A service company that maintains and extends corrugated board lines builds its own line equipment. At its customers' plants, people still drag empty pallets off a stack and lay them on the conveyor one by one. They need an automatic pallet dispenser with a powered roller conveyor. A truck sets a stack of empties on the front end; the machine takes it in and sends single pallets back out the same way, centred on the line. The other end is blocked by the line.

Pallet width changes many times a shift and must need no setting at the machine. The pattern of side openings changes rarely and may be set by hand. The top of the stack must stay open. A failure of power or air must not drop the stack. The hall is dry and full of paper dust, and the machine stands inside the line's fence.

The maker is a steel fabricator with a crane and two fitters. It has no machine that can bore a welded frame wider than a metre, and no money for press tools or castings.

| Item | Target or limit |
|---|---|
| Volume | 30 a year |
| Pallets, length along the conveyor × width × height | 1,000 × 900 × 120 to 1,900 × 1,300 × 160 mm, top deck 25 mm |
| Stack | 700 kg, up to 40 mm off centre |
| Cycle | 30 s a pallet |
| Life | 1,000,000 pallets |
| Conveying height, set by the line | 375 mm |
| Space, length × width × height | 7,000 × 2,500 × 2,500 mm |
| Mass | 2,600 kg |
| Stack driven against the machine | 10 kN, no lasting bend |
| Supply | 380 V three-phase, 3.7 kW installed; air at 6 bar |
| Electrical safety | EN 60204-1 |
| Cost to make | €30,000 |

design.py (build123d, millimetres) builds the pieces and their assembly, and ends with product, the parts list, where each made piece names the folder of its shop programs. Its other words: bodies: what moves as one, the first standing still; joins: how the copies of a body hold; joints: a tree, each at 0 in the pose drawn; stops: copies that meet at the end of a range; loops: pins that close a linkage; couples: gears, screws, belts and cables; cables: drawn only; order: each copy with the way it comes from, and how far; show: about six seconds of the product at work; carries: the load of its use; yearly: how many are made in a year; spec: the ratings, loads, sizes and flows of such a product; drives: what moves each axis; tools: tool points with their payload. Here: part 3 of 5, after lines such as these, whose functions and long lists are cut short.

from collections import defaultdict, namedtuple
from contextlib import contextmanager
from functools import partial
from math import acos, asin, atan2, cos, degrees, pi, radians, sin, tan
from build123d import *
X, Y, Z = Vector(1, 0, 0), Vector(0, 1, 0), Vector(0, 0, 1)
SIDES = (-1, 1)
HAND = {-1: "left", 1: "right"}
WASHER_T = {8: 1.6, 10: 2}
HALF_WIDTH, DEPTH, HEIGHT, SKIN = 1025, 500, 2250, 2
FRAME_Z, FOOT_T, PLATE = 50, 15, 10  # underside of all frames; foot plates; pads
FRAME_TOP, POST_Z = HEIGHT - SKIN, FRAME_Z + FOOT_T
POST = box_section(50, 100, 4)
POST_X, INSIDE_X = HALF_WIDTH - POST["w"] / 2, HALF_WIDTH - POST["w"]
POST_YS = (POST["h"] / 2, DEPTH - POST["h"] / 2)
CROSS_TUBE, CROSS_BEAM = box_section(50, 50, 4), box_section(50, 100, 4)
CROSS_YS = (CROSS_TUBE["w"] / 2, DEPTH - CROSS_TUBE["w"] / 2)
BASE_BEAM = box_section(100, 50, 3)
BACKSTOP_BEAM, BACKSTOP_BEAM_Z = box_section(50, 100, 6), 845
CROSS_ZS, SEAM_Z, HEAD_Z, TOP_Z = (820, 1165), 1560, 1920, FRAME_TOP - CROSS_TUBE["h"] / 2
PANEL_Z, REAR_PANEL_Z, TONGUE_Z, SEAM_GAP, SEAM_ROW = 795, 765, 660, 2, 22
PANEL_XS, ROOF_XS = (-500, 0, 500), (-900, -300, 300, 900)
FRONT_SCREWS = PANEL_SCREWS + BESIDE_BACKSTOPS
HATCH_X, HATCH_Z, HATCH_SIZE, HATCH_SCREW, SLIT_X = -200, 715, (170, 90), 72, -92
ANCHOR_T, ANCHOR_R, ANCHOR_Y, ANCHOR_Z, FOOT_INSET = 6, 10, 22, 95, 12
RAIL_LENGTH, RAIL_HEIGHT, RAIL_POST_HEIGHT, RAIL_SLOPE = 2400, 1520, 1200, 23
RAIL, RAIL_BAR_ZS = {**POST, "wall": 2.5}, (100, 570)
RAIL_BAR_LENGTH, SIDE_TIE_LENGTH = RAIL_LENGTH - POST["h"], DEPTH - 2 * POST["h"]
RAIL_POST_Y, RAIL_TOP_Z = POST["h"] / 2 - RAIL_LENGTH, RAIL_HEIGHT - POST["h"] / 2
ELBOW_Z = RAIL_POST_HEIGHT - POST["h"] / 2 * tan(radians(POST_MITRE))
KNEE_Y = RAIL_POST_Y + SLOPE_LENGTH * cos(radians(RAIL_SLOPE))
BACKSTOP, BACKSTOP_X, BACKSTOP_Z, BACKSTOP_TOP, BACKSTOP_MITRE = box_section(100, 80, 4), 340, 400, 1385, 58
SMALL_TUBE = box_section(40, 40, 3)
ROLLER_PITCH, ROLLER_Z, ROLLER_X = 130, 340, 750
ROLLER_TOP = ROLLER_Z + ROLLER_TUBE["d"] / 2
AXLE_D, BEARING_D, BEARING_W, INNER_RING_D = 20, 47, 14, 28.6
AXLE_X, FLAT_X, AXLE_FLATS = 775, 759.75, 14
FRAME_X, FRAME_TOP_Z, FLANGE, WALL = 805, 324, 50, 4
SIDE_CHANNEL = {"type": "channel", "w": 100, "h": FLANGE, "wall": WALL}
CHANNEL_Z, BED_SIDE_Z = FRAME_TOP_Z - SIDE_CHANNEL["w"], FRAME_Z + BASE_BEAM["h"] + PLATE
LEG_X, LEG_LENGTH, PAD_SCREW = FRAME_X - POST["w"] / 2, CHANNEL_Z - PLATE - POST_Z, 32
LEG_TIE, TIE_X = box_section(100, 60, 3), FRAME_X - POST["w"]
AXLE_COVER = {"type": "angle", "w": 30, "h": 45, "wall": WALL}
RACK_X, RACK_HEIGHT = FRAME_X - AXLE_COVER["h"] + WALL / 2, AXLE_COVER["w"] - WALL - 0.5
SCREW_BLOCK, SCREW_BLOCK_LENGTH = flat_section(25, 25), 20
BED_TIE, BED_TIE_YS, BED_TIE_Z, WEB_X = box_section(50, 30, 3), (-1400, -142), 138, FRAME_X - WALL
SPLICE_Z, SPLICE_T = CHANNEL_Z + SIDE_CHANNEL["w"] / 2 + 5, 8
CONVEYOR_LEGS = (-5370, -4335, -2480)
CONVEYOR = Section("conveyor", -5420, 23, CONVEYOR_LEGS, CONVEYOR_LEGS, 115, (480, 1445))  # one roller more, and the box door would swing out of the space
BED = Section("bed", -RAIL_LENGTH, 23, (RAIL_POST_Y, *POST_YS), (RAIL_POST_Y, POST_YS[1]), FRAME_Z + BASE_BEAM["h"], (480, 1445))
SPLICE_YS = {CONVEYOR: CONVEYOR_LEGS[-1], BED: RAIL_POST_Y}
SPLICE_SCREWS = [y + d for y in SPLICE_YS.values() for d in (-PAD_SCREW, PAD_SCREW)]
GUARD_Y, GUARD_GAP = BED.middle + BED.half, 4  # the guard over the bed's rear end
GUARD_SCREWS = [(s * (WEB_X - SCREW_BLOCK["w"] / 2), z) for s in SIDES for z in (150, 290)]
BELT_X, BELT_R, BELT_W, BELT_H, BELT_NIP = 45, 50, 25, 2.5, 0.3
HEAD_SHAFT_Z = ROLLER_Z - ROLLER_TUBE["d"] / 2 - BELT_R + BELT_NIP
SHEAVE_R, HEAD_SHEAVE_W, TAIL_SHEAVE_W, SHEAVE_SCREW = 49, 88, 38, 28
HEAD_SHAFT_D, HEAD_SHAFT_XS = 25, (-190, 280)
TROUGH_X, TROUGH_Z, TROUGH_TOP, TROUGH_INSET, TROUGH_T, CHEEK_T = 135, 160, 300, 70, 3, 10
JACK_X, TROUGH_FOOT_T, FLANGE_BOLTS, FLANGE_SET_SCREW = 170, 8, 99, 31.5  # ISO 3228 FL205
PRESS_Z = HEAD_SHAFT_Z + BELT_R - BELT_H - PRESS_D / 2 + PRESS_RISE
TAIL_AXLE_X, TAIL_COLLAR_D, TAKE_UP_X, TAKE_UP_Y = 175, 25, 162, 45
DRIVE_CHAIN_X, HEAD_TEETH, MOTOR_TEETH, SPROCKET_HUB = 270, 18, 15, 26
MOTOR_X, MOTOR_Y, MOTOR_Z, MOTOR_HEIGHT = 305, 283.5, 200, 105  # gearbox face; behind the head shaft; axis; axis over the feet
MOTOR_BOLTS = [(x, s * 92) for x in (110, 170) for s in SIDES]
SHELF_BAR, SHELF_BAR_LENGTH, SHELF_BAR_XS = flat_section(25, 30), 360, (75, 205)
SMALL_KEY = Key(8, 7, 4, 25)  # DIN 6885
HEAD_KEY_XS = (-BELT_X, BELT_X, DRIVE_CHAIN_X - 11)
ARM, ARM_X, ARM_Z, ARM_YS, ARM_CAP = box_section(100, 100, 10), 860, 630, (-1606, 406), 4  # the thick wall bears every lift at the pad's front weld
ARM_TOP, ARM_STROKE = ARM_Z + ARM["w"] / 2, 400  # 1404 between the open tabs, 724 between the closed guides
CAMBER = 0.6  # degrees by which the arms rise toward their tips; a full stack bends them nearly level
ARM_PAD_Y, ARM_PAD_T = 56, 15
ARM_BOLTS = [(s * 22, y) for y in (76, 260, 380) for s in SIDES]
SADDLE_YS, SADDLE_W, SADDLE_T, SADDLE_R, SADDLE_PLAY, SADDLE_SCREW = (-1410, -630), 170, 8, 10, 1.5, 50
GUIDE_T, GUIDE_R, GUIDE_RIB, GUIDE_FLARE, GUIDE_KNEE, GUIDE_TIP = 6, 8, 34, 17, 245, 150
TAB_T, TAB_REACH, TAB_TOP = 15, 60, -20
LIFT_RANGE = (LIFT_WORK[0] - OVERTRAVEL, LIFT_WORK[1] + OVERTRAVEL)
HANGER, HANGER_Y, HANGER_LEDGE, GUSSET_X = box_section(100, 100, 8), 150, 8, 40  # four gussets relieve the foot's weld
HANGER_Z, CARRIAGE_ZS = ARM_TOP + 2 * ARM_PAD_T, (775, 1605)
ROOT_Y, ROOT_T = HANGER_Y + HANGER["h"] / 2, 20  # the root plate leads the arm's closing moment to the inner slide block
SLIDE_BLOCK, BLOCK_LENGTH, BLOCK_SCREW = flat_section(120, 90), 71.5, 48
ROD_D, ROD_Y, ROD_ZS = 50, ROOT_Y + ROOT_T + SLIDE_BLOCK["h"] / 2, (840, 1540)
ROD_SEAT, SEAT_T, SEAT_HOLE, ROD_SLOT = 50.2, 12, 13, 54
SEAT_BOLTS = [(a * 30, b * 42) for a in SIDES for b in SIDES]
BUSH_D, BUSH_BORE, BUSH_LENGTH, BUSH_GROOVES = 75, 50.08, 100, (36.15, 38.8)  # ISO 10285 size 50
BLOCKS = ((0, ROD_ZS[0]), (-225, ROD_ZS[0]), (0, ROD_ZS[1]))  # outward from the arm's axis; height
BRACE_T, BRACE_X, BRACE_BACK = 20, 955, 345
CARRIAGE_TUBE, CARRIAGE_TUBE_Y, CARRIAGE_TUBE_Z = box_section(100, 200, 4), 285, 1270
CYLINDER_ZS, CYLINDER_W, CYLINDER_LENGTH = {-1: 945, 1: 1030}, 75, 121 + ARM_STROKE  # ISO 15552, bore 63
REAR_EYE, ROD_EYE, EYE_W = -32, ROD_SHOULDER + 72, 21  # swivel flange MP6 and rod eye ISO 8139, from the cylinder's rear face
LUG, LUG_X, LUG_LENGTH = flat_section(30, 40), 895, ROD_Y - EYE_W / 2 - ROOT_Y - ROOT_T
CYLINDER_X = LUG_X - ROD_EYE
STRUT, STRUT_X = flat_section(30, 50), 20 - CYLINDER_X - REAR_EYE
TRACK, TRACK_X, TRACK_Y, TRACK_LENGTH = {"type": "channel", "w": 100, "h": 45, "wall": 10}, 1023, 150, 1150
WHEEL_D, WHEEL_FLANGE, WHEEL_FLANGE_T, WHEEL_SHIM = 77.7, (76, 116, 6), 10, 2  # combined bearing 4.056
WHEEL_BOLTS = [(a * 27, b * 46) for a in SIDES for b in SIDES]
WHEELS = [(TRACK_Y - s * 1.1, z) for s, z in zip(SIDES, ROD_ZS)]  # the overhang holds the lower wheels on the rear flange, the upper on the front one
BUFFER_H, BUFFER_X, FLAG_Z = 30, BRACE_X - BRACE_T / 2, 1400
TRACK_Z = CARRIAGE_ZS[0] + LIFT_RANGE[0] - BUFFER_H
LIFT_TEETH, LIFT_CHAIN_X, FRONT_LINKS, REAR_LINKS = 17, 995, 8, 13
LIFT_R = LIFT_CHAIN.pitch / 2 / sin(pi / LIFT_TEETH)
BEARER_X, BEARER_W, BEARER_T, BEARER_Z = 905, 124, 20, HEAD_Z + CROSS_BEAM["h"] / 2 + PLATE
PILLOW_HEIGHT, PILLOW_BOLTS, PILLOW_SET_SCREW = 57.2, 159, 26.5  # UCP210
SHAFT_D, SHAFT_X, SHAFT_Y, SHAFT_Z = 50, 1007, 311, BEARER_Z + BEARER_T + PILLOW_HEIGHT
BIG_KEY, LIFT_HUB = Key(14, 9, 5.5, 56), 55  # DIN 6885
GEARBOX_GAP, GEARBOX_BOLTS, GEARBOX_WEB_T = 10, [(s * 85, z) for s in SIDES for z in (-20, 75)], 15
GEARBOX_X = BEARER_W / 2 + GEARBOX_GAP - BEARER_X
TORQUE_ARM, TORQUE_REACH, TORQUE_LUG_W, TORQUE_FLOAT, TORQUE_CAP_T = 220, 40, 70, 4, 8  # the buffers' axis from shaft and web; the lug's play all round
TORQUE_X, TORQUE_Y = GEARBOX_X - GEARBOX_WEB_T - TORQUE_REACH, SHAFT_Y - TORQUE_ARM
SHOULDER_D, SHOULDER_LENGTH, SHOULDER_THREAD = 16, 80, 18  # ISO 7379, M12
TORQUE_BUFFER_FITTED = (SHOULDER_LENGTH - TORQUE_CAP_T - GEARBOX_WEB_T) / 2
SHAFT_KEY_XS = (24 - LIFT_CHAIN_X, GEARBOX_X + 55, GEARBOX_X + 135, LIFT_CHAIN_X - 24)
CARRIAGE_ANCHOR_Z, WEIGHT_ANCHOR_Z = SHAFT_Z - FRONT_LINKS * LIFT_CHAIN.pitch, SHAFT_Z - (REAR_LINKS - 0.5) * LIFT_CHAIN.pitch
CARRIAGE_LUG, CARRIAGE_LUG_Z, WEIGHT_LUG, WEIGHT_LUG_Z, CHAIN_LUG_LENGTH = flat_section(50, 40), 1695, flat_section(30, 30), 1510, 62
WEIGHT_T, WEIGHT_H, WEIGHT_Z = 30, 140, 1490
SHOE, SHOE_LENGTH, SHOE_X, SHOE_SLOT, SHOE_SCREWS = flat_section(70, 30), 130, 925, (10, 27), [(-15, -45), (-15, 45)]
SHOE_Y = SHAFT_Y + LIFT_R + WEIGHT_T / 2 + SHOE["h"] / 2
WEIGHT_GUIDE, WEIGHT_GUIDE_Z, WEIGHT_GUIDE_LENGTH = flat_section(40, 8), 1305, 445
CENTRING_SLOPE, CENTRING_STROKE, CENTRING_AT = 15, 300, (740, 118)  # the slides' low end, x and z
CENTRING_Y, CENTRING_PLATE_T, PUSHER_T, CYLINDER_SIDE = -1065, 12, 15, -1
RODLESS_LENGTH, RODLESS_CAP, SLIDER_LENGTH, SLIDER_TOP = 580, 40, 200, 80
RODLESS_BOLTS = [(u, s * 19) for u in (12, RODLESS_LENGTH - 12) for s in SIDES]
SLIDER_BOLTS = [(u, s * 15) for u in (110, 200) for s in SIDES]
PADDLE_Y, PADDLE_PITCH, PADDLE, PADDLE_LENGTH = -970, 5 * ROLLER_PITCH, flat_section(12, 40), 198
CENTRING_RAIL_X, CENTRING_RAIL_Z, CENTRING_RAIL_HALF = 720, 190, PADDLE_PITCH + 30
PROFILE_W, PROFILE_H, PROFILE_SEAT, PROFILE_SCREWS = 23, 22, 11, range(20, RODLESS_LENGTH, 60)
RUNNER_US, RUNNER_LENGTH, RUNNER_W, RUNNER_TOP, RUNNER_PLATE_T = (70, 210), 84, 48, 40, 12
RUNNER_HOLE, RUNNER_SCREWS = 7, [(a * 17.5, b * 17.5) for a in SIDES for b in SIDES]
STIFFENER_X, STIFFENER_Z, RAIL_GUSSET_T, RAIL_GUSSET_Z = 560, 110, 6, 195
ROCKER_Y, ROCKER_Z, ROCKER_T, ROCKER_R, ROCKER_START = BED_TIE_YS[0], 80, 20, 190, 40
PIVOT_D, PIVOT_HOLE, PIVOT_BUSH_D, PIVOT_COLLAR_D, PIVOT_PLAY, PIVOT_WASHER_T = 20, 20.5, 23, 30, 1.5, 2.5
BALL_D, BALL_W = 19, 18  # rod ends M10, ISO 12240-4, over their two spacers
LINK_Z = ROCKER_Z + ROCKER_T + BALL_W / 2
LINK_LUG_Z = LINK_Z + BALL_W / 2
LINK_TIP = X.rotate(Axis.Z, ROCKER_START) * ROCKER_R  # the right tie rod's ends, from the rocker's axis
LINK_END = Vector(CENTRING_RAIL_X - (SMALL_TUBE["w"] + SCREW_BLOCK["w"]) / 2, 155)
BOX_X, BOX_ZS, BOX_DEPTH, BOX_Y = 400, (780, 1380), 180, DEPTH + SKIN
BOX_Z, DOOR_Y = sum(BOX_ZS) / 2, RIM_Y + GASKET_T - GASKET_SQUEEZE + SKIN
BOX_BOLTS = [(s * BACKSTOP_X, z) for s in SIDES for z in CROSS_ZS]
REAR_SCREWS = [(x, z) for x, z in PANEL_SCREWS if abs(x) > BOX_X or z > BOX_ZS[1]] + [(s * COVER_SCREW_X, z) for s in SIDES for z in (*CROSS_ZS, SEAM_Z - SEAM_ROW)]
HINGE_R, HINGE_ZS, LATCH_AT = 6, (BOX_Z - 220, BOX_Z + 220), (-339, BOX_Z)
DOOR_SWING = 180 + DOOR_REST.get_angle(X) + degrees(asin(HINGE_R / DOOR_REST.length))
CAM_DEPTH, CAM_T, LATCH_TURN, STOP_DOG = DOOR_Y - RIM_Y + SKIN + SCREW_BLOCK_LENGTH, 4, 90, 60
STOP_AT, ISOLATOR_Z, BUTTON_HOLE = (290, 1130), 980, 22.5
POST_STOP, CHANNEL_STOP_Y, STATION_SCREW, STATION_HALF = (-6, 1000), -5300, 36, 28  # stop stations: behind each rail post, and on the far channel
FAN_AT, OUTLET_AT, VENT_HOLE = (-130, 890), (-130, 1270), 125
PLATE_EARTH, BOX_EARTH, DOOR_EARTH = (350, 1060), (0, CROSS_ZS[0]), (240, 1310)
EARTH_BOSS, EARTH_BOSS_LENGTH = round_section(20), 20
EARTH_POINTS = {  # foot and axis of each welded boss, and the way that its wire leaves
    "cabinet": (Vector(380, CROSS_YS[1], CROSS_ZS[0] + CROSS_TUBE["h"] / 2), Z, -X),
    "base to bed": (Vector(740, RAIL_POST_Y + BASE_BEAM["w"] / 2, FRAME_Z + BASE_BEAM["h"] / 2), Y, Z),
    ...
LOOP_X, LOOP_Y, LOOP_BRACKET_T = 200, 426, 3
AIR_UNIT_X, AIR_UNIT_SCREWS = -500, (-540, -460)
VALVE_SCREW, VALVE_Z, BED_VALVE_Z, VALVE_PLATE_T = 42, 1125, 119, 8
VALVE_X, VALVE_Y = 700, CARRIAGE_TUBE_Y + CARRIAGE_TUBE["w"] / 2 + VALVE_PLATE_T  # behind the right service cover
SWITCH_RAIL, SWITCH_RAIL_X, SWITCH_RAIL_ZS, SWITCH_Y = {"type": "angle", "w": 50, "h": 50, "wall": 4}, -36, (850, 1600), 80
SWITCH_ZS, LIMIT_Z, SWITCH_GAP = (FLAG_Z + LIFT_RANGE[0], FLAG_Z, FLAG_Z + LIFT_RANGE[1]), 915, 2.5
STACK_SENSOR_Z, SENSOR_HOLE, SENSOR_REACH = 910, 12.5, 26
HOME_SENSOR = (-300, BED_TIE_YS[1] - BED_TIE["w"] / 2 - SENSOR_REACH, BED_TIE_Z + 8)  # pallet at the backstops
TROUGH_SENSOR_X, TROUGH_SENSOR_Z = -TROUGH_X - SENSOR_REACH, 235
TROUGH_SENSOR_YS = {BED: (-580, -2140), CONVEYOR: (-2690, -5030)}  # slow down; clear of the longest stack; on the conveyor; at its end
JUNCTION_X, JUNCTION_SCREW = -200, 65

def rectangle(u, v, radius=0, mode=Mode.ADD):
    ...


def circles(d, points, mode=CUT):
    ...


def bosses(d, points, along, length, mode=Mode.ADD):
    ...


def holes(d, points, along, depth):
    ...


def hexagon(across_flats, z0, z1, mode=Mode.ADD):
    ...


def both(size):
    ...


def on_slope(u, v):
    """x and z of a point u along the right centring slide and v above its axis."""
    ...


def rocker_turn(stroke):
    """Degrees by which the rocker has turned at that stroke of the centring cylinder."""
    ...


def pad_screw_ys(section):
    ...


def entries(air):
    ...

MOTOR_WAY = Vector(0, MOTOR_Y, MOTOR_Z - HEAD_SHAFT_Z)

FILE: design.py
def make_gland_nut():
    with BuildPart() as p:
        hexagon(24, 0, 5)
        holes(20, [(0, 0, 0)], Z, 5)
    return p.part


def make_earth_lug():
    with BuildPart() as p:
        with BuildSketch():
            Circle(6)
            rectangle(both(3), (0, 20))
            circles(6.4, [(0, 0)])
        extrude(amount=1)
        bosses(6, [(0, 11, 3.5)], Y, 9)
    return p.part


# ---------------------------------------------------------------- Layout, in the order of assembly

AT, BODIES = defaultdict(list), defaultdict(list, frame=[])
JOINS, JOINTS, LOOPS, COUPLES, STOPS, DRIVES, ORDER = [], [], [], [], [], [], []
BENCHES = [ORDER]


def way_in(way, travel):
    """A direction and a travel, a list of moves from the place outward, or the words of a step."""
    return way if isinstance(way, dict) else {"path": way} if isinstance(way, list) else {"from": way, "travel": travel}

def put(name, at, z=Z, x=None, on="frame", way=None, travel=120):
    """Fits a copy to the body `on`, with its own z and x along those given. It comes along its z unless `way` says otherwise."""
    AT[name].append(Plane(origin=at, x_dir=x if x is not None else Y if abs(z.X) > 0.9 else X, z_dir=z).location)
    copy, how, steps = f"{name}-{len(AT[name])}", way_in(z if way is None else way, travel), BENCHES[-1]
    BODIES[on].append(copy)
    if steps and steps[-1] == {"put": steps[-1].get("put"), **how} and steps[-1]["put"][0].startswith(name + "-"):
        steps[-1]["put"].append(copy)
    else:
        steps.append({"put": [copy], **how})
    return copy


def screws(name, points, out, on="frame", then=()):
    """then: the further moves that take a screw out of the machine."""
    travel = int(name.rpartition("x")[2]) + 5
    return [put(name, p, out, on=on, way=[out * travel, *then] if then else out, travel=travel) for p in points]


@contextmanager
def aside(name, way, travel=120):
    """What is fitted inside this block is built on a bench and goes in as one."""
    BENCHES.append([])
    yield
    steps = BENCHES.pop()
    BENCHES[-1] += [{"group": name, "steps": steps}, {"put": ["@" + name], **way_in(way, travel)}]


def join(kind, copy, *others):
    JOINS.extend([copy, other, kind] for other in others)
    return copy


def weld(copy, *others):  # MIG
    return join("weld", copy, *others)


def rivet_nut(d, at, out, tube):
    """Set with a rivet nut tool after coating; "crimp" stands for that"""
    join("crimp", put(f"Rivet nut M{d}", at, out, travel=30), tube)


def earth_boss(point, piece):
    """Its face and thread are masked for coating."""
    foot, out, _ = EARTH_POINTS[point]
    weld(put("Earth boss", foot, out, travel=60), piece)


def fit_earth_lugs(*points):
    for foot, out, lead in map(EARTH_POINTS.get, points):
        put("Earth lug", foot + out * EARTH_BOSS_LENGTH, out, lead.cross(out), travel=60)
        screws("Button screw M6x12", [foot + out * (EARTH_BOSS_LENGTH + 1)], out)


def fit_stop_station(at, out, along):
    put("Emergency stop station", at, out, along)
    screws("Button screw M4x8", [at + out * 4 + along * d for d in both(STATION_SCREW)], out)


def post_station(s):
    return Vector(s * POST_X + POST_STOP[0], RAIL_POST_Y + POST["h"] / 2, POST_STOP[1])


def spins(body, at, follows, between, on="frame", **coupling):
    """A wheel that turns about x with the joint `follows`."""
    JOINTS.append({"name": body, "type": "hinge", "on": on, "moves": body, "at": at, "axis": X})
    COUPLES.append({"follows": body, "drive": follows, "between": between, **coupling})


def slides(name, body, at, axis, ends, on="frame"):
    JOINTS.append({"name": name, "type": "slide", "on": on, "moves": body, "at": at, "axis": axis, "range": ends})


ARM_BACK, ARM_UP = Y.rotate(Axis.X, -CAMBER), Z.rotate(Axis.X, -CAMBER)


def on_arm(x, y, z):
    """A point of the level arm, turned by the camber about the hanger's foot."""
    return Vector(x, HANGER_Y, HANGER_Z) + ARM_BACK * (y - HANGER_Y) + ARM_UP * (z - HANGER_Z)


def levelling_feet(points):
    for x, y in points:
        with aside(f"foot {len(AT['Levelling foot']) + 1}", -Z):
            put("Levelling foot", (x, y, 0))
            put("Thin nut M16", (x, y, FRAME_Z - 8))


def drive_seats(section, tie, y):
    """Jack stud plates on a cross tie; the first tie also carries the motor shelf."""
    if y in section.jacks:
        for s in SIDES:
            weld(put("Foot plate", (s * JACK_X, y, section.tie_top), x=Y), tie)
    if y == section.jacks[0]:
        top = MOTOR_Z - MOTOR_HEIGHT
        bars = [weld(put("Shelf bar", (MOTOR_X + x, y + LEG_TIE["w"] / 2, top - PLATE - SHELF_BAR["w"] / 2), way=Y), tie) for x in SHELF_BAR_XS]
        weld(put("Motor shelf", (MOTOR_X, section.head + MOTOR_Y, top)), *bars, tie)


def fit_main_frame():
    post, rail_post, cross = {}, {}, {}
    slope = Vector(0, cos(radians(RAIL_SLOPE)), sin(radians(RAIL_SLOPE)))
    with aside("main frame", Z):
        for s in SIDES:
            x, out = s * POST_X, X * s
            with aside(f"{HAND[s]} side frame", out):
                front = post[s, 0] = put("Cabinet post", (x, POST_YS[0], 0), x=out)
                tie = weld(put("Side tie", (x, POST["h"], RAIL_BAR_ZS[0]), Y), front)
                rear = post[s, 1] = weld(put("Cabinet post", (x, POST_YS[1], 0), x=out, way=Y), tie)
                bars = [weld(put("Rail bar", (x, -RAIL_BAR_LENGTH, z), Y, way=out), front) for z in RAIL_BAR_ZS]
                rail_post[s] = weld(put("Rail post", (x, RAIL_POST_Y, 0), way=-Y), *bars)
                top = weld(put("Rail top", (x, KNEE_Y, RAIL_TOP_Z), Y, way=out), front)
                weld(put("Rail slope", (x, RAIL_POST_Y, ELBOW_Z), slope, way=out), top, rail_post[s])
                for y, upright in zip(BED.supports, (rail_post[s], front, rear)):
                    weld(put("Post plate", (x, y, FRAME_Z), x=out, way=-Z), upright)
                track = weld(put("Track", (s * TRACK_X, TRACK_Y, TRACK_Z), x=Y * s, way=-out), front)
                weld(put("Buffer shelf", (s * BUFFER_X, TRACK_Y, TRACK_Z), x=out, way=-out), track, front)
                weld(put("Weight guide", (s * (INSIDE_X - WEIGHT_GUIDE["w"] / 2), SHOE_Y, WEIGHT_GUIDE_Z), way=-out), rear)
                weld(put("Side skin", (s * (HALF_WIDTH + SKIN / 2), 0, 0), way=out), front, rear)  # stitch welds
        for y, ends in zip(BED.supports, (rail_post.values(), *[(post[-1, k], post[1, k]) for k in (0, 1)])):
            beam = weld(put("Base beam", (0, y, FRAME_Z + BASE_BEAM["h"] / 2), way=-Z), *ends)
            for s in SIDES:
                weld(put("Pad", (s * LEG_X, y, BED.tie_top)), beam)
            drive_seats(BED, beam, y)
            if y == RAIL_POST_Y:
                earth_boss("base to bed", beam)
                earth_boss("base to conveyor", beam)
        for k, out in enumerate((-Y, Y)):
            rows = [("Cross tube", z) for z in CROSS_ZS] + [("Seam beam", SEAM_Z), ("Head beam", HEAD_Z), ("Top tube", TOP_Z)]
            if k == 0:
                rows[0] = "Backstop beam", BACKSTOP_BEAM_Z
            tubes = [weld(put(name, (0, CROSS_YS[k], z), x=X if name == "Head beam" else Z.cross(out), way=out), post[-1, k], post[1, k]) for name, z in rows]
            for x in both(BEARER_X):
                weld(put("Pad", (x, CROSS_YS[k], BEARER_Z - PLATE), x=Y, way=out), tubes[3])
            cross[k] = {CROSS_ZS[0]: tubes[0], **{z: tube for (_, z), tube in zip(rows, tubes)}}
        earth_boss("cabinet", cross[1][CROSS_ZS[0]])
        weld(put("Switch rail", (SWITCH_RAIL_X, CROSS_TUBE["w"], 0), x=Y, way=Y), cross[0][CROSS_ZS[1]], cross[0][SEAM_Z])
        for x in both(LOOP_X):
            weld(put("Loop bracket", (VALVE_X + x, LOOP_Y, CROSS_ZS[1]), way=[-Y * 20, Z * 150]), cross[1][CROSS_ZS[1]])
        levelling_feet([(s * (POST_X - FOOT_INSET), y) for s in SIDES for y in BED.supports])
    rear_nuts = REAR_SCREWS + [(x, CROSS_ZS[1]) for x in AIR_UNIT_SCREWS]
    for k, (out, points) in enumerate(((-Y, FRONT_SCREWS), (Y, rear_nuts))):
        for x, z in points:
            rivet_nut(6, (x, k * DEPTH, z), out, post[x / POST_X, k] if abs(x) == POST_X else cross[k].get(z, cross[k][SEAM_Z]))
        for x, z in BOX_BOLTS:
            rivet_nut(8, (x, k * DEPTH, z), out, cross[k][z])
        for x in ROOF_XS:
            rivet_nut(6, (x, CROSS_YS[k], FRAME_TOP), Z, cross[k][TOP_Z])
    for x in both(LOOP_X):  # these grip the fixed ends of the two hanging loops
        put("Cable gland", (VALVE_X + x, LOOP_Y, CROSS_ZS[1]))
        put("Gland nut", (VALVE_X + x, LOOP_Y, CROSS_ZS[1] - LOOP_BRACKET_T), -Z)
    put("Braking resistor", (-JUNCTION_X, DEPTH - CROSS_BEAM["w"], SEAM_Z), -Y)
    screws("Button screw M4x8", [(x - JUNCTION_X, DEPTH - CROSS_BEAM["w"] - 4, SEAM_Z) for x in both(JUNCTION_SCREW)], -Y)
    for s in SIDES:
        for y, upright in zip(BED.supports, (rail_post[s], post[s, 0], post[s, 1])):
            for t in SIDES:
                rivet_nut(8, (s * HALF_WIDTH, y + t * ANCHOR_Y, ANCHOR_Z), X * s, upright)
            face = HALF_WIDTH + SKIN * (y > 0)
            put("Anchor bracket", (s * face, y, 0), x=X * s, way=X * s)
            screws("Hex bolt M8x25", [(s * (face + ANCHOR_T), y + t * ANCHOR_Y, ANCHOR_Z) for t in SIDES], X * s)
        fit_stop_station(post_station(s), Y, Z)
    fit_earth_lugs("cabinet", "base to bed", "base to conveyor")
    for name, z in [*(("Height switch", z) for z in SWITCH_ZS), ("Final limit switch", LIMIT_Z)]:
        fit_sensor(name, (SWITCH_RAIL_X, SWITCH_Y, z), X, -SWITCH_RAIL_X - BRACE_T / 2 - SWITCH_GAP)
    put("Sensor junction box", (JUNCTION_X, CROSS_BEAM["w"], SEAM_Z), Y, -X)
    screws("Button screw M4x8", [(JUNCTION_X + x, CROSS_BEAM["w"] + 4, SEAM_Z) for x in both(JUNCTION_SCREW)], Y)
    return [put("Buffer", (s * BUFFER_X, TRACK_Y, TRACK_Z)) for s in SIDES]


def fit_hanger(s):
    arm, out = f"{HAND[s]} arm", X * s
    with aside(f"{HAND[s]} hanger", -Y, 400):
        foot = put("Hanger foot", on_arm(s * ARM_X, 0, HANGER_Z - ARM_PAD_T), ARM_UP, on=arm)
        hanger = weld(put("Hanger", (s * ARM_X, HANGER_Y, 0), on=arm), foot)
        for t in SIDES:
            weld(put("Hanger gusset", on_arm(s * ARM_X + t * GUSSET_X, ROOT_Y, HANGER_Z), on=arm, way=Y, travel=250), foot, hanger)
            weld(put("Front gusset", on_arm(s * ARM_X + t * GUSSET_X, ROOT_Y - HANGER["h"], HANGER_Z), on=arm, way=Z - Y), foot, hanger)
        plate = weld(put("Root plate", (s * ARM_X, ROOT_Y + ROOT_T / 2, 0), x=out, on=arm, way=Y, travel=250), hanger)
        weld(put("Cylinder lug", (s * LUG_X, ROOT_Y + ROOT_T, CYLINDER_ZS[s]), Y, on=arm), plate)
        for k, (x, z) in enumerate(BLOCKS, 1):
            at = Vector(s * (ARM_X + x), ROD_Y, z)
            with aside(f"{HAND[s]} slide block {k}", Y):
                put("Slide block", at, out, Z, on=arm)
                put("Slide bush", at, out, on=arm)
                for t in SIDES:
                    put("Circlip 75", at + X * t * BUSH_GROOVES[0], X * t, on=arm, travel=30)
        screws("Socket screw M10x100", [(s * (ARM_X + x), ROD_Y + SLIDE_BLOCK["h"] / 2, z + t * BLOCK_SCREW) for x, z in BLOCKS for t in SIDES], Y, arm)


def fit_arm_cylinder(s):
    arm, out, z = f"{HAND[s]} arm", X * s, CYLINDER_ZS[s]
    with aside(f"{HAND[s]} arm cylinder", Y, 200):
        barrel = put("Arm cylinder", (s * CYLINDER_X, ROD_Y, z), Y, out, "carriage")
        rod = together(put("Arm cylinder rod", (s * CYLINDER_X, ROD_Y, z), Y, out, arm))
    for eye, on in ((REAR_EYE, "carriage"), (ROD_EYE, arm)):
        screws("Hex bolt M16x40", [(s * (CYLINDER_X + eye), ROD_Y + EYE_W / 2, z)], Y, on)
    slides(arm, arm, (s * ARM_X, ROD_Y, ROD_ZS[0]), -out, (0, ARM_STROKE), "carriage")
    STOPS.extend({"joint": arm, "at": end, "between": [rod, barrel]} for end in (0, ARM_STROKE))
    DRIVES.append({"joint": arm, "by": [barrel, rod], "rated": 1680, "peak": 1870, "speed": 150})  # at 6 bar


def together(copy):
    """The moving part of a bought unit goes in with its fixed part."""
    BENCHES[-1].pop()
    BENCHES[-1][-1]["put"].append(copy)
    return copy


def fit_carriage():
    body, braces, horns = "carriage", [], []
    slides("lift", body, (0, TRACK_Y, sum(ROD_ZS) / 2), Z, LIFT_RANGE)
    with aside(body, Z, 1700):
        middle = put("Middle brace", (0, 0, 0), on=body)
        for s in SIDES:
            tube = weld(put("Carriage tube", (s * BRACE_T / 2, CARRIAGE_TUBE_Y, CARRIAGE_TUBE_Z), x=X * s, on=body, way=X * s), middle)
            braces.append(weld(put("End brace", (s * BUFFER_X, 0, 0), on=body, way=X * s), tube))
            horns.append(weld(put("Stop horn", (s * BUFFER_X, 0, 0), on=body), braces[-1]))
            weld(put("Carriage lug", (s * BRACE_X, SHAFT_Y - LIFT_R, CARRIAGE_LUG_Z), x=X * s, on=body, way=X * s), horns[-1])
            strut = weld(put("Cylinder strut", (0, ROOT_Y + ROOT_T - STRUT["w"] / 2, CYLINDER_ZS[s]), x=X * -s, on=body, way=X * -s), middle)
            weld(put("Cylinder lug", (s * (CYLINDER_X + REAR_EYE), ROOT_Y + ROOT_T, CYLINDER_ZS[s]), Y, on=body), strut)
        weld(put("Valve plate", (VALVE_X, VALVE_Y - VALVE_PLATE_T, VALVE_Z), Y, on=body), tube)
        for s in SIDES:
            fit_hanger(s)
        for z in ROD_ZS:
            fit_slide_rod(z, body)
        for s in SIDES:
            out = X * s
            for z in ROD_ZS:
                put("Rod cap", (s * BRACE_X, ROD_Y, z), out, on=body)
            screws("Hex bolt M12x30", [(s * (BRACE_X + 6), ROD_Y, z) for z in ROD_ZS], out, body)
            fit_arm_cylinder(s)
            for level, (y, z) in zip(("lower", "upper"), WHEELS):
                wheel, at = f"{level} {HAND[s]} guide wheel", Vector(s * (BRACE_X + WHEEL_SHIM), y, z)
                put("Wheel shim", at - out * WHEEL_SHIM, out, on=body)
                put("Guide wheel hub", at, out, on=body)
                tyre = together(put("Guide wheel", at, out, on=wheel))
                screws("Hex bolt M10x25", [at + Vector(s * WHEEL_FLANGE_T, a, b) for a, b in WHEEL_BOLTS], out, body)
                spins(wheel, at, "lift", [tyre, f"Track-{SIDES.index(s) + 1}"], body, friction=True)
        anchors = fit_chain_anchors(SHAFT_Y - LIFT_R, CARRIAGE_ANCHOR_Z, CARRIAGE_LUG, CARRIAGE_LUG_Z, body)
        fit_valve_terminal(VALVE_X, VALVE_Y, VALVE_Z, body)
    return braces, horns, anchors


def fit_slide_rod(z, body):
    """The seats are bolted tight with the rod in them."""
    seats = [(Vector(x, ROD_Y, z), X * side) for x, side in ((-BUFFER_X, 1), (0, 1), (BUFFER_X, -1))]
    for brace, side in seats:
        put("Rod seat", brace + side * (BRACE_T + SEAT_T) / 2 - X * SEAT_T / 2, X, on=body, way=Y)
    put("Slide rod", (0, ROD_Y, z), on=body, way=X, travel=2 * BRACE_X + 20)
    for brace, side in seats:
        points = [brace - side * BRACE_T / 2 + Vector(0, a, b) for a, b in SEAT_BOLTS]
        for at in points:
            put("Washer M10", at, -side, on=body, travel=40)
        screws("Hex bolt M10x35", [at - side * WASHER_T[10] for at in points], -side, body)


def fit_chain_anchors(y, z, lug, lug_z, body):
    anchors = []
    for s in SIDES:
        with aside(f"{HAND[s]} {body} anchor", Z, 200):
            anchors.append(put("Chain anchor", (s * LIFT_CHAIN_X, y, z), on=body))
            put("Nut M16", (s * LIFT_CHAIN_X, y, lug_z + lug["h"] / 2), on=body, way=-Z, travel=160)
        put("Nut M16", (s * LIFT_CHAIN_X, y, lug_z - lug["h"] / 2), -Z, on=body, travel=100)
    return anchors


def fit_valve_terminal(x, y, z, on="frame"):
    put("Valve terminal", (x, y, z), Y, on=on)
    screws("Socket screw M6x40", [(x + s * VALVE_SCREW, y + 32, z) for s in SIDES], Y, on)


def fit_counterweight():
    body, y = "counterweight", SHAFT_Y + LIFT_R
    slides(body, body, (0, y, WEIGHT_Z), -Z, LIFT_RANGE)
    with aside(body, Z, 1000):
        weight = put("Counterweight", (0, y, WEIGHT_Z), on=body)
        for s in SIDES:
            weld(put("Weight lug", (s * BRACE_X, y, WEIGHT_LUG_Z), x=X * s, on=body, way=X * s), weight)
        for s in SIDES:
            put("Weight shoe", (s * SHOE_X, SHOE_Y, WEIGHT_Z), x=X * s, on=body, way=Y)
        seats = [Vector(s * (SHOE_X + x), SHOE_Y + SHOE["h"] / 2, WEIGHT_Z + z) for s in SIDES for x, z in SHOE_SCREWS]
        for name in ("Shoe sleeve", "Washer M8"):
            for seat in seats:
                put(name, seat, Y, on=body)
        screws("Socket screw M8x45", [seat + Y * WASHER_T[8] for seat in seats], Y, body)
        anchors = fit_chain_anchors(y, WEIGHT_ANCHOR_Z, WEIGHT_LUG, WEIGHT_LUG_Z, body)
    return anchors


def fit_lift_drive(front_anchors, rear_anchors):
    body, top = "lift shaft", BEARER_Z + BEARER_T
    for s in SIDES:
        put("Bearer", (s * BEARER_X, 0, BEARER_Z), way=Y, travel=520)
    for y, out in zip(CROSS_YS, (-Y, Y)):
        screws("Hex bolt M10x30", [(x + s * PAD_SCREW, y, top) for x in both(BEARER_X) for s in SIDES], Z, then=[out * 80])
    buffers = [put("Buffer", (s * BUFFER_X, TRACK_Y, BEARER_Z), -Z, travel=30) for s in SIDES]
    seat = Vector(TORQUE_X, TORQUE_Y, top)
    cap = seat + Z * (SHOULDER_LENGTH - TORQUE_CAP_T)
    put("Torque buffer", seat)

    def key(x):
        put("Key 14x9", (x, SHAFT_Y - SHAFT_D / 2 + BIG_KEY.depth, SHAFT_Z), -Y, on=body)

    with aside("top shaft", Z, 600):
        put("Lift shaft", (0, SHAFT_Y, SHAFT_Z), -Y, on=body)
        for x in SHAFT_KEY_XS[1:3]:
            key(x)
        motor = put("Lift gearmotor", (GEARBOX_X, SHAFT_Y, SHAFT_Z), way=-X, travel=900)
        hub = together(put("Lift gearmotor hub", (GEARBOX_X, SHAFT_Y, SHAFT_Z), -Y, on=body))
        with aside("torque arm", Z):
            web = put("Gearbox web", (GEARBOX_X, SHAFT_Y, SHAFT_Z))
            weld(put("Torque lug", seat + Z * TORQUE_BUFFER_FITTED, way=-X), web)  # fillets of 6, above and below
        screws("Hex bolt M12x35", [(GEARBOX_X - GEARBOX_WEB_T, SHAFT_Y + y, SHAFT_Z + z) for y, z in GEARBOX_BOLTS], -X)
        sprockets = []
        for s, key_x in zip(SIDES, SHAFT_KEY_XS[::3]):
            put("Pillow block", (s * BEARER_X, SHAFT_Y, SHAFT_Z), way=X * s, travel=160)
            together(put("Pillow block insert", (s * BEARER_X, SHAFT_Y, SHAFT_Z), X * -s, Z, body))
            screws("Set screw M8x8", [(s * (BEARER_X - PILLOW_SET_SCREW), SHAFT_Y, SHAFT_Z + SHAFT_D / 2 + 8)], Z, body)
            key(key_x)
            sprockets.append(put("Lift sprocket", (s * LIFT_CHAIN_X, SHAFT_Y, SHAFT_Z), -Y, X * s, body, X * s))
        screws("Thread lock set screw M8x10", [(x, SHAFT_Y + SHAFT_D / 2 + 10, SHAFT_Z) for x in (*both(LIFT_CHAIN_X - 0.7 * LIFT_HUB), GEARBOX_X + 200)], Y, body)
    screws("Hex bolt M16x40", [(s * BEARER_X, SHAFT_Y + t * PILLOW_BOLTS / 2, top + 21) for s in SIDES for t in SIDES], Z)
    put("Torque buffer", cap, -Z, way=Z)
    put("Torque cap", cap)
    put("Thread lock shoulder screw", seat + Z * SHOULDER_LENGTH)
    # 2.2 kW at 1400 rpm through 100:1 gives 1350 N m at 14 rpm; through the same gears the brake holds 40 kN at the chains
    DRIVES.append({"joint": "lift", "by": [motor, hub], "rated": 19000, "peak": 28000, "speed": 100, "brake": True})

    JOINTS.append({"name": body, "type": "hinge", "on": "frame", "moves": body, "at": (0, SHAFT_Y, SHAFT_Z), "axis": X})
    for s, sprocket, front, rear in zip(SIDES, sprockets, front_anchors, rear_anchors):
        chain = put("Lift chain", (s * LIFT_CHAIN_X, SHAFT_Y, SHAFT_Z), X, -Z, way={"in_place": "threaded"})
        COUPLES.append({"follows": body, "drive": "lift", "between": [front, sprocket], "belt": chain})
        COUPLES.append({"follows": "counterweight", "drive": body, "between": [sprocket, rear], "belt": chain})
    return buffers


def rack_and_blocks(section, s, channel):
    """The racks are tacked with gauge axles dropped in, which sets their distance."""
    weld(put(f"{section.name.title()} axle rack", (s * RACK_X, section.middle, FRAME_TOP_Z)), channel)
    for y in (section.middle + t * d for d in section.cover_screws for t in SIDES):
        weld(put("Screw block", (s * WEB_X, y, FRAME_TOP_Z + SCREW_BLOCK["h"] / 2), X * s, way=Z), channel)
    weld(put("Pad", (s * WEB_X, SPLICE_YS[section], SPLICE_Z), X * -s, Z), channel)


def pad_screws(section, z):
    for x in both(LEG_X):
        for y in pad_screw_ys(section):
            put("Socket screw M10x20", (x, section.middle + y, z + WALL), travel=FRAME_TOP_Z - z + 50)


def fit_bed_frame():
    with aside("bed frame", [Z * 60, -Y * 3100]):
        plate = put("Centring plate", (0, CENTRING_Y, 0))
        weld(put("Centring stiffener", (0, CENTRING_Y - CENTRING_PLATE_T - BED_TIE["w"] / 2, STIFFENER_Z), way=-Y), plate)
        sides = [weld(put(f"{HAND[s].title()} bed side", (s * FRAME_X, BED.middle, BED_SIDE_Z), way=X * s), plate) for s in SIDES]
        ties = [weld(put("Bed tie", (0, y, BED_TIE_Z), way=way, travel=900), *sides) for y, way in zip(BED_TIE_YS, (-Y, Y))]
        weld(put("Rocker pin", (0, ROCKER_Y, ROCKER_Z), way=-Z), ties[0])
        weld(put("Sensor bracket", HOME_SENSOR, way=-Y), ties[1])
        for s, side in zip(SIDES, sides):
            rack_and_blocks(BED, s, side)
        for x, z in GUARD_SCREWS:
            weld(put("Screw block", (x, GUARD_Y, z), Y), sides[x > 0])
        earth_boss("bed", sides[1])
        fit_rocker()
    pad_screws(BED, BED_SIDE_Z)
    fit_earth_lugs("bed")


def fit_rocker():
    body, at = "centring rocker", Vector(0, ROCKER_Y, ROCKER_Z)
    with aside(body, -Z):
        rocker = put("Rocker", at, x=LINK_TIP, on=body)
        join("press", put("Rocker bush", at, on=body), rocker)
    put("Large washer M10", at, -Z)
    screws("Thread lock bolt M10x16", [at - Z * PIVOT_WASHER_T], -Z)
    JOINTS.append({"name": body, "type": "hinge", "on": "frame", "moves": body, "at": at + Z * ROCKER_T / 2, "axis": Z, "range": (0, rocker_turn(CENTRING_STROKE))})


def fit_tie_rod(s, slide):
    body, rocker = f"{HAND[s]} tie rod", "centring rocker"
    tip, end = (Vector(0, ROCKER_Y, LINK_Z) + at * s for at in (LINK_TIP, LINK_END))
    pins = ((tip, Z, rocker), (end, -Z, slide))
    put("Tie rod", tip, x=end - tip, on=body, way=Y * s, travel=50)
    for at, _, on in pins:
        together(put("Tie rod ball", at, on=on))
    for at, out, on in pins:
        screws("Thread lock bolt M10x30", [at + out * BALL_W / 2], out, on)
    JOINTS.append({"name": body, "type": "ball", "on": rocker, "moves": body, "at": tip, "axis": Z, "range": {"tilt": both(12), "lean": both(12), "turn": (-110, 10)}})
    LOOPS.append({"between": [body, slide], "type": "ball", "at": end, "axis": Z})


def fit_sensor(name, seat, looks, reach):
    """A barrel sensor through a wall, between two nuts."""
    with aside(f"{name.lower()} {len(AT[name]) + 1}", -looks):
        put(name, Vector(seat) + looks * reach, looks)
        put("Sensor nut M12x1", Vector(seat) - looks * WALL, -looks)
    put("Sensor nut M12x1", seat, looks)


def on_centring_plate(s, u, v, y):
    x, z = on_slope(u, v)
    return Vector(s * x, CENTRING_Y + y, z)


def fit_centring_cylinder(body, along):
    s, at = CYLINDER_SIDE, on_centring_plate(CYLINDER_SIDE, 0, 0, 0)
    barrel = put("Centring cylinder", at, Y, along)
    slider = together(put("Centring slider", at, Y, along, body))
    screws("Socket screw M8x80", [on_centring_plate(s, u, v, 70) for u, v in RODLESS_BOLTS], Y)
    STOPS.extend({"joint": body, "at": end, "between": [slider, barrel]} for end in (0, CENTRING_STROKE))
    DRIVES.append({"joint": body, "by": [barrel, slider], "rated": 680, "peak": 750, "speed": 150})  # at 6 bar; a pallet slides at 150 N


def fit_centring_device():
    fit_valve_terminal(0, CENTRING_Y, BED_VALVE_Z)
    fit_sensor("Photo sensor", HOME_SENSOR, Z, 30)
    half, runner_face = SMALL_TUBE["w"] / 2, -CENTRING_PLATE_T - RUNNER_TOP
    for s in SIDES:
        body, place, pushed = f"{HAND[s]} centring", partial(on_centring_plate, s), s == CYLINDER_SIDE
        along = place(1, 0, 0) - place(0, 0, 0)
        if pushed:
            fit_centring_cylinder(body, along)
        put("Profile rail", place(0, 0, -CENTRING_PLATE_T), -Y, along)
        screws("Socket screw M6x20", [place(u, 0, -CENTRING_PLATE_T - PROFILE_SEAT) for u in PROFILE_SCREWS], -Y)
        for u in RUNNER_US:
            put("Runner block", place(u, 0, -CENTRING_PLATE_T), -Y, along, body, along, RODLESS_LENGTH + RUNNER_LENGTH - u)
        with aside(f"{body} rail", [X * -s * 2 + Z * 300]):
            rail = put("Centring rail", (s * CENTRING_RAIL_X, PADDLE_Y, CENTRING_RAIL_Z), on=body)
            if pushed:
                weld(put("Pusher plate", (0, CENTRING_Y + SLIDER_TOP + PUSHER_T / 2, 0), x=X * s, on=body, way=-Z), rail)
            plate = weld(put("Runner plate", (0, CENTRING_Y + runner_face - RUNNER_PLATE_T / 2, 0), x=X * s, on=body, way=-Z), rail)
            corner = (s * (CENTRING_RAIL_X - half), CENTRING_Y + runner_face - RUNNER_PLATE_T, RAIL_GUSSET_Z)
            weld(put("Rail gusset", corner, Z * s, X * -s, body, Z), rail, plate)
            weld(put("Link lug", Vector(0, ROCKER_Y, LINK_LUG_Z) + LINK_END * s, on=body, way=X * -s), rail)
            for k in (-1, 0, 1):
                at = (s * (CENTRING_RAIL_X + half + PADDLE["w"] / 2), PADDLE_Y + k * PADDLE_PITCH, ROLLER_TOP - 2 - PADDLE_LENGTH)
                weld(put("Centring paddle", at, on=body, way=X * s), rail)
        screws("Socket screw M6x20", [place(u + a, b, runner_face - RUNNER_PLATE_T) for u in RUNNER_US for a, b in RUNNER_SCREWS], -Y, body)
        if pushed:
            screws("Hex bolt M8x25", [place(u, v, SLIDER_TOP + PUSHER_T) for u, v in SLIDER_BOLTS], Y, body)
        fit_tie_rod(s, body)
        slides(body, body, place(sum(RUNNER_US) / 2, 0, -CENTRING_PLATE_T - PROFILE_H / 2), along, (0, CENTRING_STROKE))


def fit_conveyor_frame():
    with aside("conveyor frame", -Y, 200):
        for k, y in enumerate(CONVEYOR_LEGS, 1):
            with aside(f"leg frame {k}", Z):
                tie = put("Leg tie", (0, y, CONVEYOR.tie_top - LEG_TIE["h"] / 2))
                for s in SIDES:
                    leg = weld(put("Leg", (s * LEG_X, y, POST_Z), way=X * s), tie)
                    weld(put("Foot plate", (s * LEG_X, y, FRAME_Z), way=-Z), leg)
                    weld(put("Pad", (s * LEG_X, y, CHANNEL_Z - PLATE)), leg)
                drive_seats(CONVEYOR, tie, y)
                levelling_feet([(x, y) for x in both(LEG_X)])
        for s in SIDES:
            with aside(f"{HAND[s]} channel", Z):
                channel = put(f"{HAND[s].title()} channel", (s * FRAME_X, CONVEYOR.middle, CHANNEL_Z + SIDE_CHANNEL["w"] / 2), x=X * -s)
                rack_and_blocks(CONVEYOR, s, channel)
                if s > 0:
                    earth_boss("conveyor", channel)
        pad_screws(CONVEYOR, CHANNEL_Z)
    fit_earth_lugs("conveyor")
    fit_stop_station(Vector(-FRAME_X, CHANNEL_STOP_Y, CHANNEL_Z + SIDE_CHANNEL["w"] / 2), -X, Y)
    for s in SIDES:
        put("Splice plate", (s * (WEB_X - PLATE - SPLICE_T / 2), 0, SPLICE_Z), way=X * -s)
        screws("Hex bolt M10x16", [(s * (WEB_X - PLATE - SPLICE_T), y, SPLICE_Z) for y in SPLICE_SCREWS], X * -s)


def fit_bearing(at, inward, axle, seat, body, travel=120):
    """The standing inner ring is a push fit, kept in place by a spacer; "press" stands for that"""
    join("press", put("Bearing inner ring", at, inward, way=-inward, travel=travel), axle)
    join("press", together(put("Bearing outer ring", at, inward, on=body)), seat)

def fit_roller_drive(section):
    name, head, tail = section.name, section.head, section.roller_ys[-1]
    drive, cheek_face = f"{name} rollers", TROUGH_X + CHEEK_T
    studs = [Vector(s * JACK_X, y, 0) for y in section.jacks for s in SIDES]
    for p in studs:
        put("Jack stud", p + Z * (section.tie_top + 85), travel=300)
    for z in (section.tie_top + FOOT_T, TROUGH_Z - TROUGH_FOOT_T - 8):
        for p in studs:
            put("Thin nut M16", p + Z * z, travel=420 - z)
    belt = f"{name.title()} belt-1"
    JOINTS.append({"name": drive, "type": "hinge", "on": "frame", "moves": f"{name} head shaft", "at": (0, head, HEAD_SHAFT_Z), "axis": X})
    with aside(f"{name} drive trough", [Z * 250, -Y * 700]):
        tray = put(f"{name.title()} trough", (0, head, TROUGH_Z))
        cheeks = {y: [weld(put(kind, (s * (TROUGH_X + CHEEK_T / 2), y, HEAD_SHAFT_Z), way=X * s), tray) for s in SIDES]
                  for kind, y in (("Head cheek", head), ("Tail cheek", tail))}
        for y in section.jacks:
            weld(put("Trough foot", (0, y, TROUGH_Z), way=-Z), *next((pair for end, pair in cheeks.items() if abs(end - y) < 100), [tray]))
        for s, cheek in zip(SIDES, cheeks[tail]):
            weld(put("Take-up lug", (s * TAKE_UP_X, tail + TAKE_UP_Y, HEAD_SHAFT_Z), Y, way=X * s), cheek)
        seats = [(TROUGH_SENSOR_X, y, TROUGH_SENSOR_Z) for y in TROUGH_SENSOR_YS[section]]
        for seat in seats:
            weld(put("Sensor bracket", seat, x=-Y, way=-X), tray)
        for seat in seats:
            fit_sensor("Photo sensor", seat, Z, 30)

        body = f"{name} head shaft"
        with aside(body, Z):
            put("Head shaft", (0, head, HEAD_SHAFT_Z), on=body)
            key_z = HEAD_SHAFT_D / 2 - SMALL_KEY.depth
            for x in HEAD_KEY_XS[:2]:
                put("Key 8x7", (x, head, HEAD_SHAFT_Z + key_z), on=body)
            sheave = [put("Head sheave", (s * BELT_X, head, HEAD_SHAFT_Z), X * s, Z, body, travel=300) for s in SIDES][0]
            screws("Thread lock set screw M8x10", [(x, head, HEAD_SHAFT_Z - HEAD_SHAFT_D / 2 - 10) for x in both(BELT_X + SHEAVE_SCREW)], -Z, body)
        for s in SIDES:
            put("Flange bearing", (s * cheek_face, head, HEAD_SHAFT_Z), X * s, Y * s, travel=150)
            together(put("Flange bearing insert", (s * cheek_face, head, HEAD_SHAFT_Z), X * s, Z, body))
            screws("Set screw M6x6", [(s * (cheek_face + FLANGE_SET_SCREW), head, HEAD_SHAFT_Z + HEAD_SHAFT_D / 2 + 6)], Z, body)
            screws("Hex bolt M10x25", [(s * (cheek_face + 15), head + y, HEAD_SHAFT_Z) for y in both(FLANGE_BOLTS / 2)], X * s)
        put("Key 8x7", (HEAD_KEY_XS[2], head, HEAD_SHAFT_Z + key_z), on=body)
        sprocket = put("Head sprocket", (DRIVE_CHAIN_X, head, HEAD_SHAFT_Z), on=body, way=X)
        screws("Thread lock set screw M8x10", [(DRIVE_CHAIN_X - 0.7 * SPROCKET_HUB, head, HEAD_SHAFT_Z - HEAD_SHAFT_D / 2 - 10)], -Z, body)

        with aside(f"{name} tail axle", [-Y * 31, Z * 120]):
            axle = put("Tail axle", (0, tail, HEAD_SHAFT_Z), X)
            for s in SIDES:
                idler, at = f"{name} {HAND[s]} tail sheave", Vector(s * BELT_X, tail, HEAD_SHAFT_Z)
                wheel = put("Tail sheave", at, X * s, on=idler, travel=160)
                fit_bearing(at + X * s * BEARING_W / 2, X * -s, axle, wheel, idler, 160)
                put("Tail spacer", at + X * s * BEARING_W / 2, X * s, travel=160)
                spins(idler, at, drive, [wheel, f"Head sheave-{len(AT['Head sheave']) - (s < 0)}"], belt=f"{name.title()} belt-{SIDES.index(s) + 1}")
        for x in both(TAKE_UP_X):
            put("Thin nut M8", (x, tail + TAKE_UP_Y, HEAD_SHAFT_Z), -Y, way=Z)
        screws("Hex bolt M8x80", [(x, tail + TAKE_UP_Y + PLATE, HEAD_SHAFT_Z) for x in both(TAKE_UP_X)], Y)
        for k, y in enumerate(section.press_ys, 1):
            idler, at = f"{name} pressure roller {k}", (0, head + y, PRESS_Z)
            put("Pressure spindle", at, X, way=Z)
            spins(idler, at, drive, [together(put("Pressure roller", at, X, on=idler)), sheave], belt=belt)
        for s in SIDES:
            screws("Thread lock bolt M8x16", [(s * TROUGH_X, head + y, PRESS_Z) for y in section.press_ys], X * s)
        for s in SIDES:
            put(f"{name.title()} belt", (s * BELT_X, section.middle, HEAD_SHAFT_Z), way={"in_place": "threaded"})
    for p in studs:
        put("Thin nut M16", p + Z * TROUGH_Z, way=[Z * 47, X * 1.2 * p.X, Z * 220])

    body, at = f"{name} motor shaft", Vector(MOTOR_X, head + MOTOR_Y, MOTOR_Z)
    with aside(f"{name} gearmotor", Z, 300):
        motor = put("Roller gearmotor", at)
        output = together(put("Roller gearmotor shaft", at, on=body))
        put("Key 8x7", (DRIVE_CHAIN_X + SPROCKET_HUB - 15, at.Y, MOTOR_Z + key_z), on=body)
        pinion = put("Motor sprocket", (DRIVE_CHAIN_X, at.Y, MOTOR_Z), on=body, way=-X)
        screws("Thread lock set screw M8x10", [(DRIVE_CHAIN_X + 0.7 * SPROCKET_HUB, at.Y, MOTOR_Z - HEAD_SHAFT_D / 2 - 10)], -Z, body)
    screws("Hex bolt M10x25", [at + Vector(x, y, 15 - MOTOR_HEIGHT) for x, y in MOTOR_BOLTS], Z)
    spins(body, at, drive, [pinion, sprocket], belt=put("Drive chain", (DRIVE_CHAIN_X, head, HEAD_SHAFT_Z), X, MOTOR_WAY, way={"in_place": "threaded"}))
    # 0.75 kW at 1400 rpm through 20:1 and 15:18 gives 110 N m at 58 rpm, and 18 m/min on the rollers
    DRIVES.append({"joint": drive, "by": [motor, output], "rated": 110, "peak": 165, "speed": 345})
    return sheave, belt


def fit_rollers(section, sheave, belt):
    for k, y in enumerate(section.roller_ys, 1):
        body, at = f"{section.name} roller {k}", Vector(0, y, ROLLER_Z)
        with aside(body, Z):
            tube = put("Roller tube", at, X, on=body, way=Z)
            cups = [join("crimp", put("Roller cup", at + X * s * ROLLER_X, X * -s, on=body, way=X * s), tube) for s in SIDES]
            axle = put("Roller axle", at, way=X, travel=2 * AXLE_X)
            for s, cup in zip(SIDES, cups):
                fit_bearing(at + X * s * ROLLER_X, X * -s, axle, cup, body)
                put("Roller spacer", at + X * s * ROLLER_X, X * s)
        spins(body, at, f"{section.name} rollers", [tube, sheave], belt=belt, crossed=True)
    for s in SIDES:
        put(f"{section.name.title()} axle cover", (s * FRAME_X, section.middle, FRAME_TOP_Z + AXLE_COVER["w"]), -Z, X * -s, way=Z)
        screws("Button screw M8x16", [(s * FRAME_X, section.middle + t * y, FRAME_TOP_Z + SCREW_BLOCK["h"] / 2) for y in section.cover_screws for t in SIDES], X * s)


def fit_arm(s):
    arm = f"{HAND[s]} arm"
    with aside(arm, [-Z * 10, -Y * 500]):
        tube = put("Arm", on_arm(s * ARM_X, 0, ARM_Z), ARM_UP, on=arm)
        for y, way in zip(ARM_YS, (-ARM_BACK, ARM_BACK)):
            weld(put("Arm cap", on_arm(s * ARM_X, y, ARM_Z), way, on=arm), tube)
        weld(put("Arm pad", on_arm(s * ARM_X, 0, ARM_TOP), ARM_UP, on=arm), tube)
    seats = [on_arm(s * ARM_X + x, y, HANGER_Z) for x, y in ARM_BOLTS]
    screws("Socket screw M12x30", seats[:2], ARM_UP, arm, [-Y * 400, Z * 1000])  # in from the front, under the backstop beam
    screws("Socket screw M12x30", seats[2:], ARM_UP, arm)


def fit_saddles(s):
    """Each saddle is slid by hand to the pallet's openings, and clamped by two set screws and a screw from below."""
    arm, out, half, tabs = f"{HAND[s]} arm", X * s, ARM["w"] / 2, []
    for k, y in enumerate(SADDLE_YS[::-1], 1):
        at = on_arm(s * ARM_X, y, ARM_Z)
        with aside(f"{HAND[s]} saddle {k}", -ARM_BACK, y - ARM_YS[0] + SADDLE_W):
            saddle = put("Saddle", at, ARM_UP, out, arm)
            weld(put("Saddle strap", at + out * (SADDLE_PLAY / 2) - ARM_UP * (half + SADDLE_PLAY), ARM_UP, on=arm, way=-ARM_UP), saddle)
            tabs.append(weld(put("Lifting tab", at + ARM_UP * TAB_TOP, ARM_UP, out, arm, -out), saddle))
            ribs = [weld(put("Guide rib", at + ARM_BACK * dy, ARM_UP, out, arm, -out, 150), saddle, tabs[-1]) for dy in both((SADDLE_W - GUIDE_T) / 2)]
            weld(put("Guide plate", at, ARM_UP, out, arm, -out), *ribs, tabs[-1])
        screws("Thread lock set screw M8x10", [at + out * (half + 10) + ARM_BACK * dy - ARM_UP * 5 for dy in both(SADDLE_SCREW)], out, arm)
        screws("Thread lock screw M8x10", [at + out * (SADDLE_PLAY / 2) - ARM_UP * (half + 10)], -ARM_UP, arm)
    return tabs


def fit_skin():
    swung = {"turn": {"at": (HALF_WIDTH + SKIN, 0, 0), "axis": Z, "angle": 24}, "path": [-X * 70, Z * 1000]}
    with aside("front panel", swung):
        panel = put("Front panel", (0, 0, 0))
        for x in both(HATCH_SCREW):
            join("press", put("Clinch nut M4", (HATCH_X + x, 0, HATCH_Z), Y), panel)
    put("Upper panel", (0, 0, 0), way=-Y)
    screws("Button screw M6x16", [(x, -SKIN, z) for x, z in FRONT_SCREWS], -Y)
    put("Hatch", (HATCH_X, -SKIN, HATCH_Z), way=-Y)
    screws("Button screw M4x8", [(HATCH_X + x, -2 * SKIN, HATCH_Z) for x in both(HATCH_SCREW)], -Y)
    with aside("backstops", -Y):
        tie = put("Backstop tie", (0, -SKIN - SMALL_TUBE["w"] / 2 - 6, TONGUE_Z - SMALL_TUBE["h"] / 2))
        for x in both(BACKSTOP_X):
            post = weld(put("Backstop post", (x, -SKIN - BACKSTOP["h"] / 2, 0), way=X * (x / BACKSTOP_X)), tie)
            weld(put("Backstop facing", (x, -SKIN - BACKSTOP["h"], 0), way=-Y), post)  # 309L filler; masked for coating
        for x in both(BACKSTOP_X):
            fit_sensor("Photo sensor", (x, -SKIN - WALL, STACK_SENSOR_Z), -Y, 36 - WALL)
    for x, z in BOX_BOLTS:
        put("Socket screw M8x25", (x, -SKIN - WALL, z), -Y)
    put("Rear panel", (0, BOX_Y, 0), way=Y)
    put("Upper panel", (0, BOX_Y, 0), way=Y)
    for s in SIDES:
        put("Service cover", (0, DEPTH + SKIN / 2, 0), x=X * s, way=Y)
    screws("Button screw M6x16", [(x, BOX_Y, z) for x, z in REAR_SCREWS], Y)
    for x, z in entries(air=True):
        join("snap", put("Grommet", (x, BOX_Y, z), Y), "Rear panel-1")
    put("Tail guard", (0, GUARD_Y, 0), way=Y)
    screws("Button screw M8x16", [(x, GUARD_Y + SKIN, z) for x, z in GUARD_SCREWS], Y)
    put("Roof", (0, 0, FRAME_TOP))
    screws("Button screw M6x16", [(x, y, HEIGHT) for x in ROOF_XS for y in CROSS_YS], Z)


def fit_earth_stud(sheet, seat, out, thickness, on="frame"):
    """A self-clinching stud on a bare spot; "press" stands for the clinch, here and at the hatch's nuts"""
    join("press", put("Earth stud M6x16", seat - out * thickness, out, on=on, way=-out), sheet)
    put("Earth lug", seat, out, -X, on)
    put("Nut M6", seat + out, out, on=on)


def fit_door(box, gasket):
    door, latch, (x, z) = "box door", "door latch", LATCH_AT
    with aside(door, [X * 9, Y * 120]):
        sheet = put("Box door", (0, DOOR_Y, 0), on=door)
        fit_earth_stud(sheet, Vector(DOOR_EARTH[0], DOOR_Y - SKIN, DOOR_EARTH[1]), -Y, SKIN, door)
        for name, at in (("Filter fan", FAN_AT), ("Outlet filter", OUTLET_AT)):
            join("snap", put(name, (at[0], DOOR_Y, at[1]), Y, -X, door), sheet)
        join("clamp", put("Emergency stop button", (STOP_AT[0], DOOR_Y, STOP_AT[1]), Y, -X, door), sheet)
        housing = join("clamp", put("Latch housing", (x, DOOR_Y, z), Y, -X, door), sheet)
        spindle = together(put("Latch spindle", (x, DOOR_Y, z), Y, -X, latch))
        put("Latch cam", (x, DOOR_Y, z), Y, -X, latch, -Y)
        screws("Button screw M6x12", [(x, DOOR_Y - CAM_DEPTH - CAM_T, z)], -Y, latch)
    for height in HINGE_ZS:  # welded to box and door before coating, and pinned at this step
        pivot = (BOX_X + HINGE_R, DOOR_Y + HINGE_R, height)
        weld(put("Hinge box leaf", pivot, way=X + Y), box)
        weld(together(put("Hinge door leaf", pivot, on=door)), sheet)
    JOINTS.append({"name": door, "type": "hinge", "on": "frame", "moves": door, "at": pivot, "axis": -Z, "range": (0, DOOR_SWING),
                   "after": {latch: LATCH_TURN}, "holds_by": "hand"})
    JOINTS.append({"name": latch, "type": "hinge", "on": door, "moves": latch, "at": (x, DOOR_Y, z), "axis": Y, "range": (0, LATCH_TURN), "holds_by": [housing, spindle]})
    STOPS.extend([{"joint": door, "at": 0, "between": [sheet, gasket]}, {"joint": door, "at": DOOR_SWING, "between": [sheet, "Service cover-2"]}])
    STOPS.extend({"joint": latch, "at": end, "between": [spindle, housing]} for end in (0, LATCH_TURN))
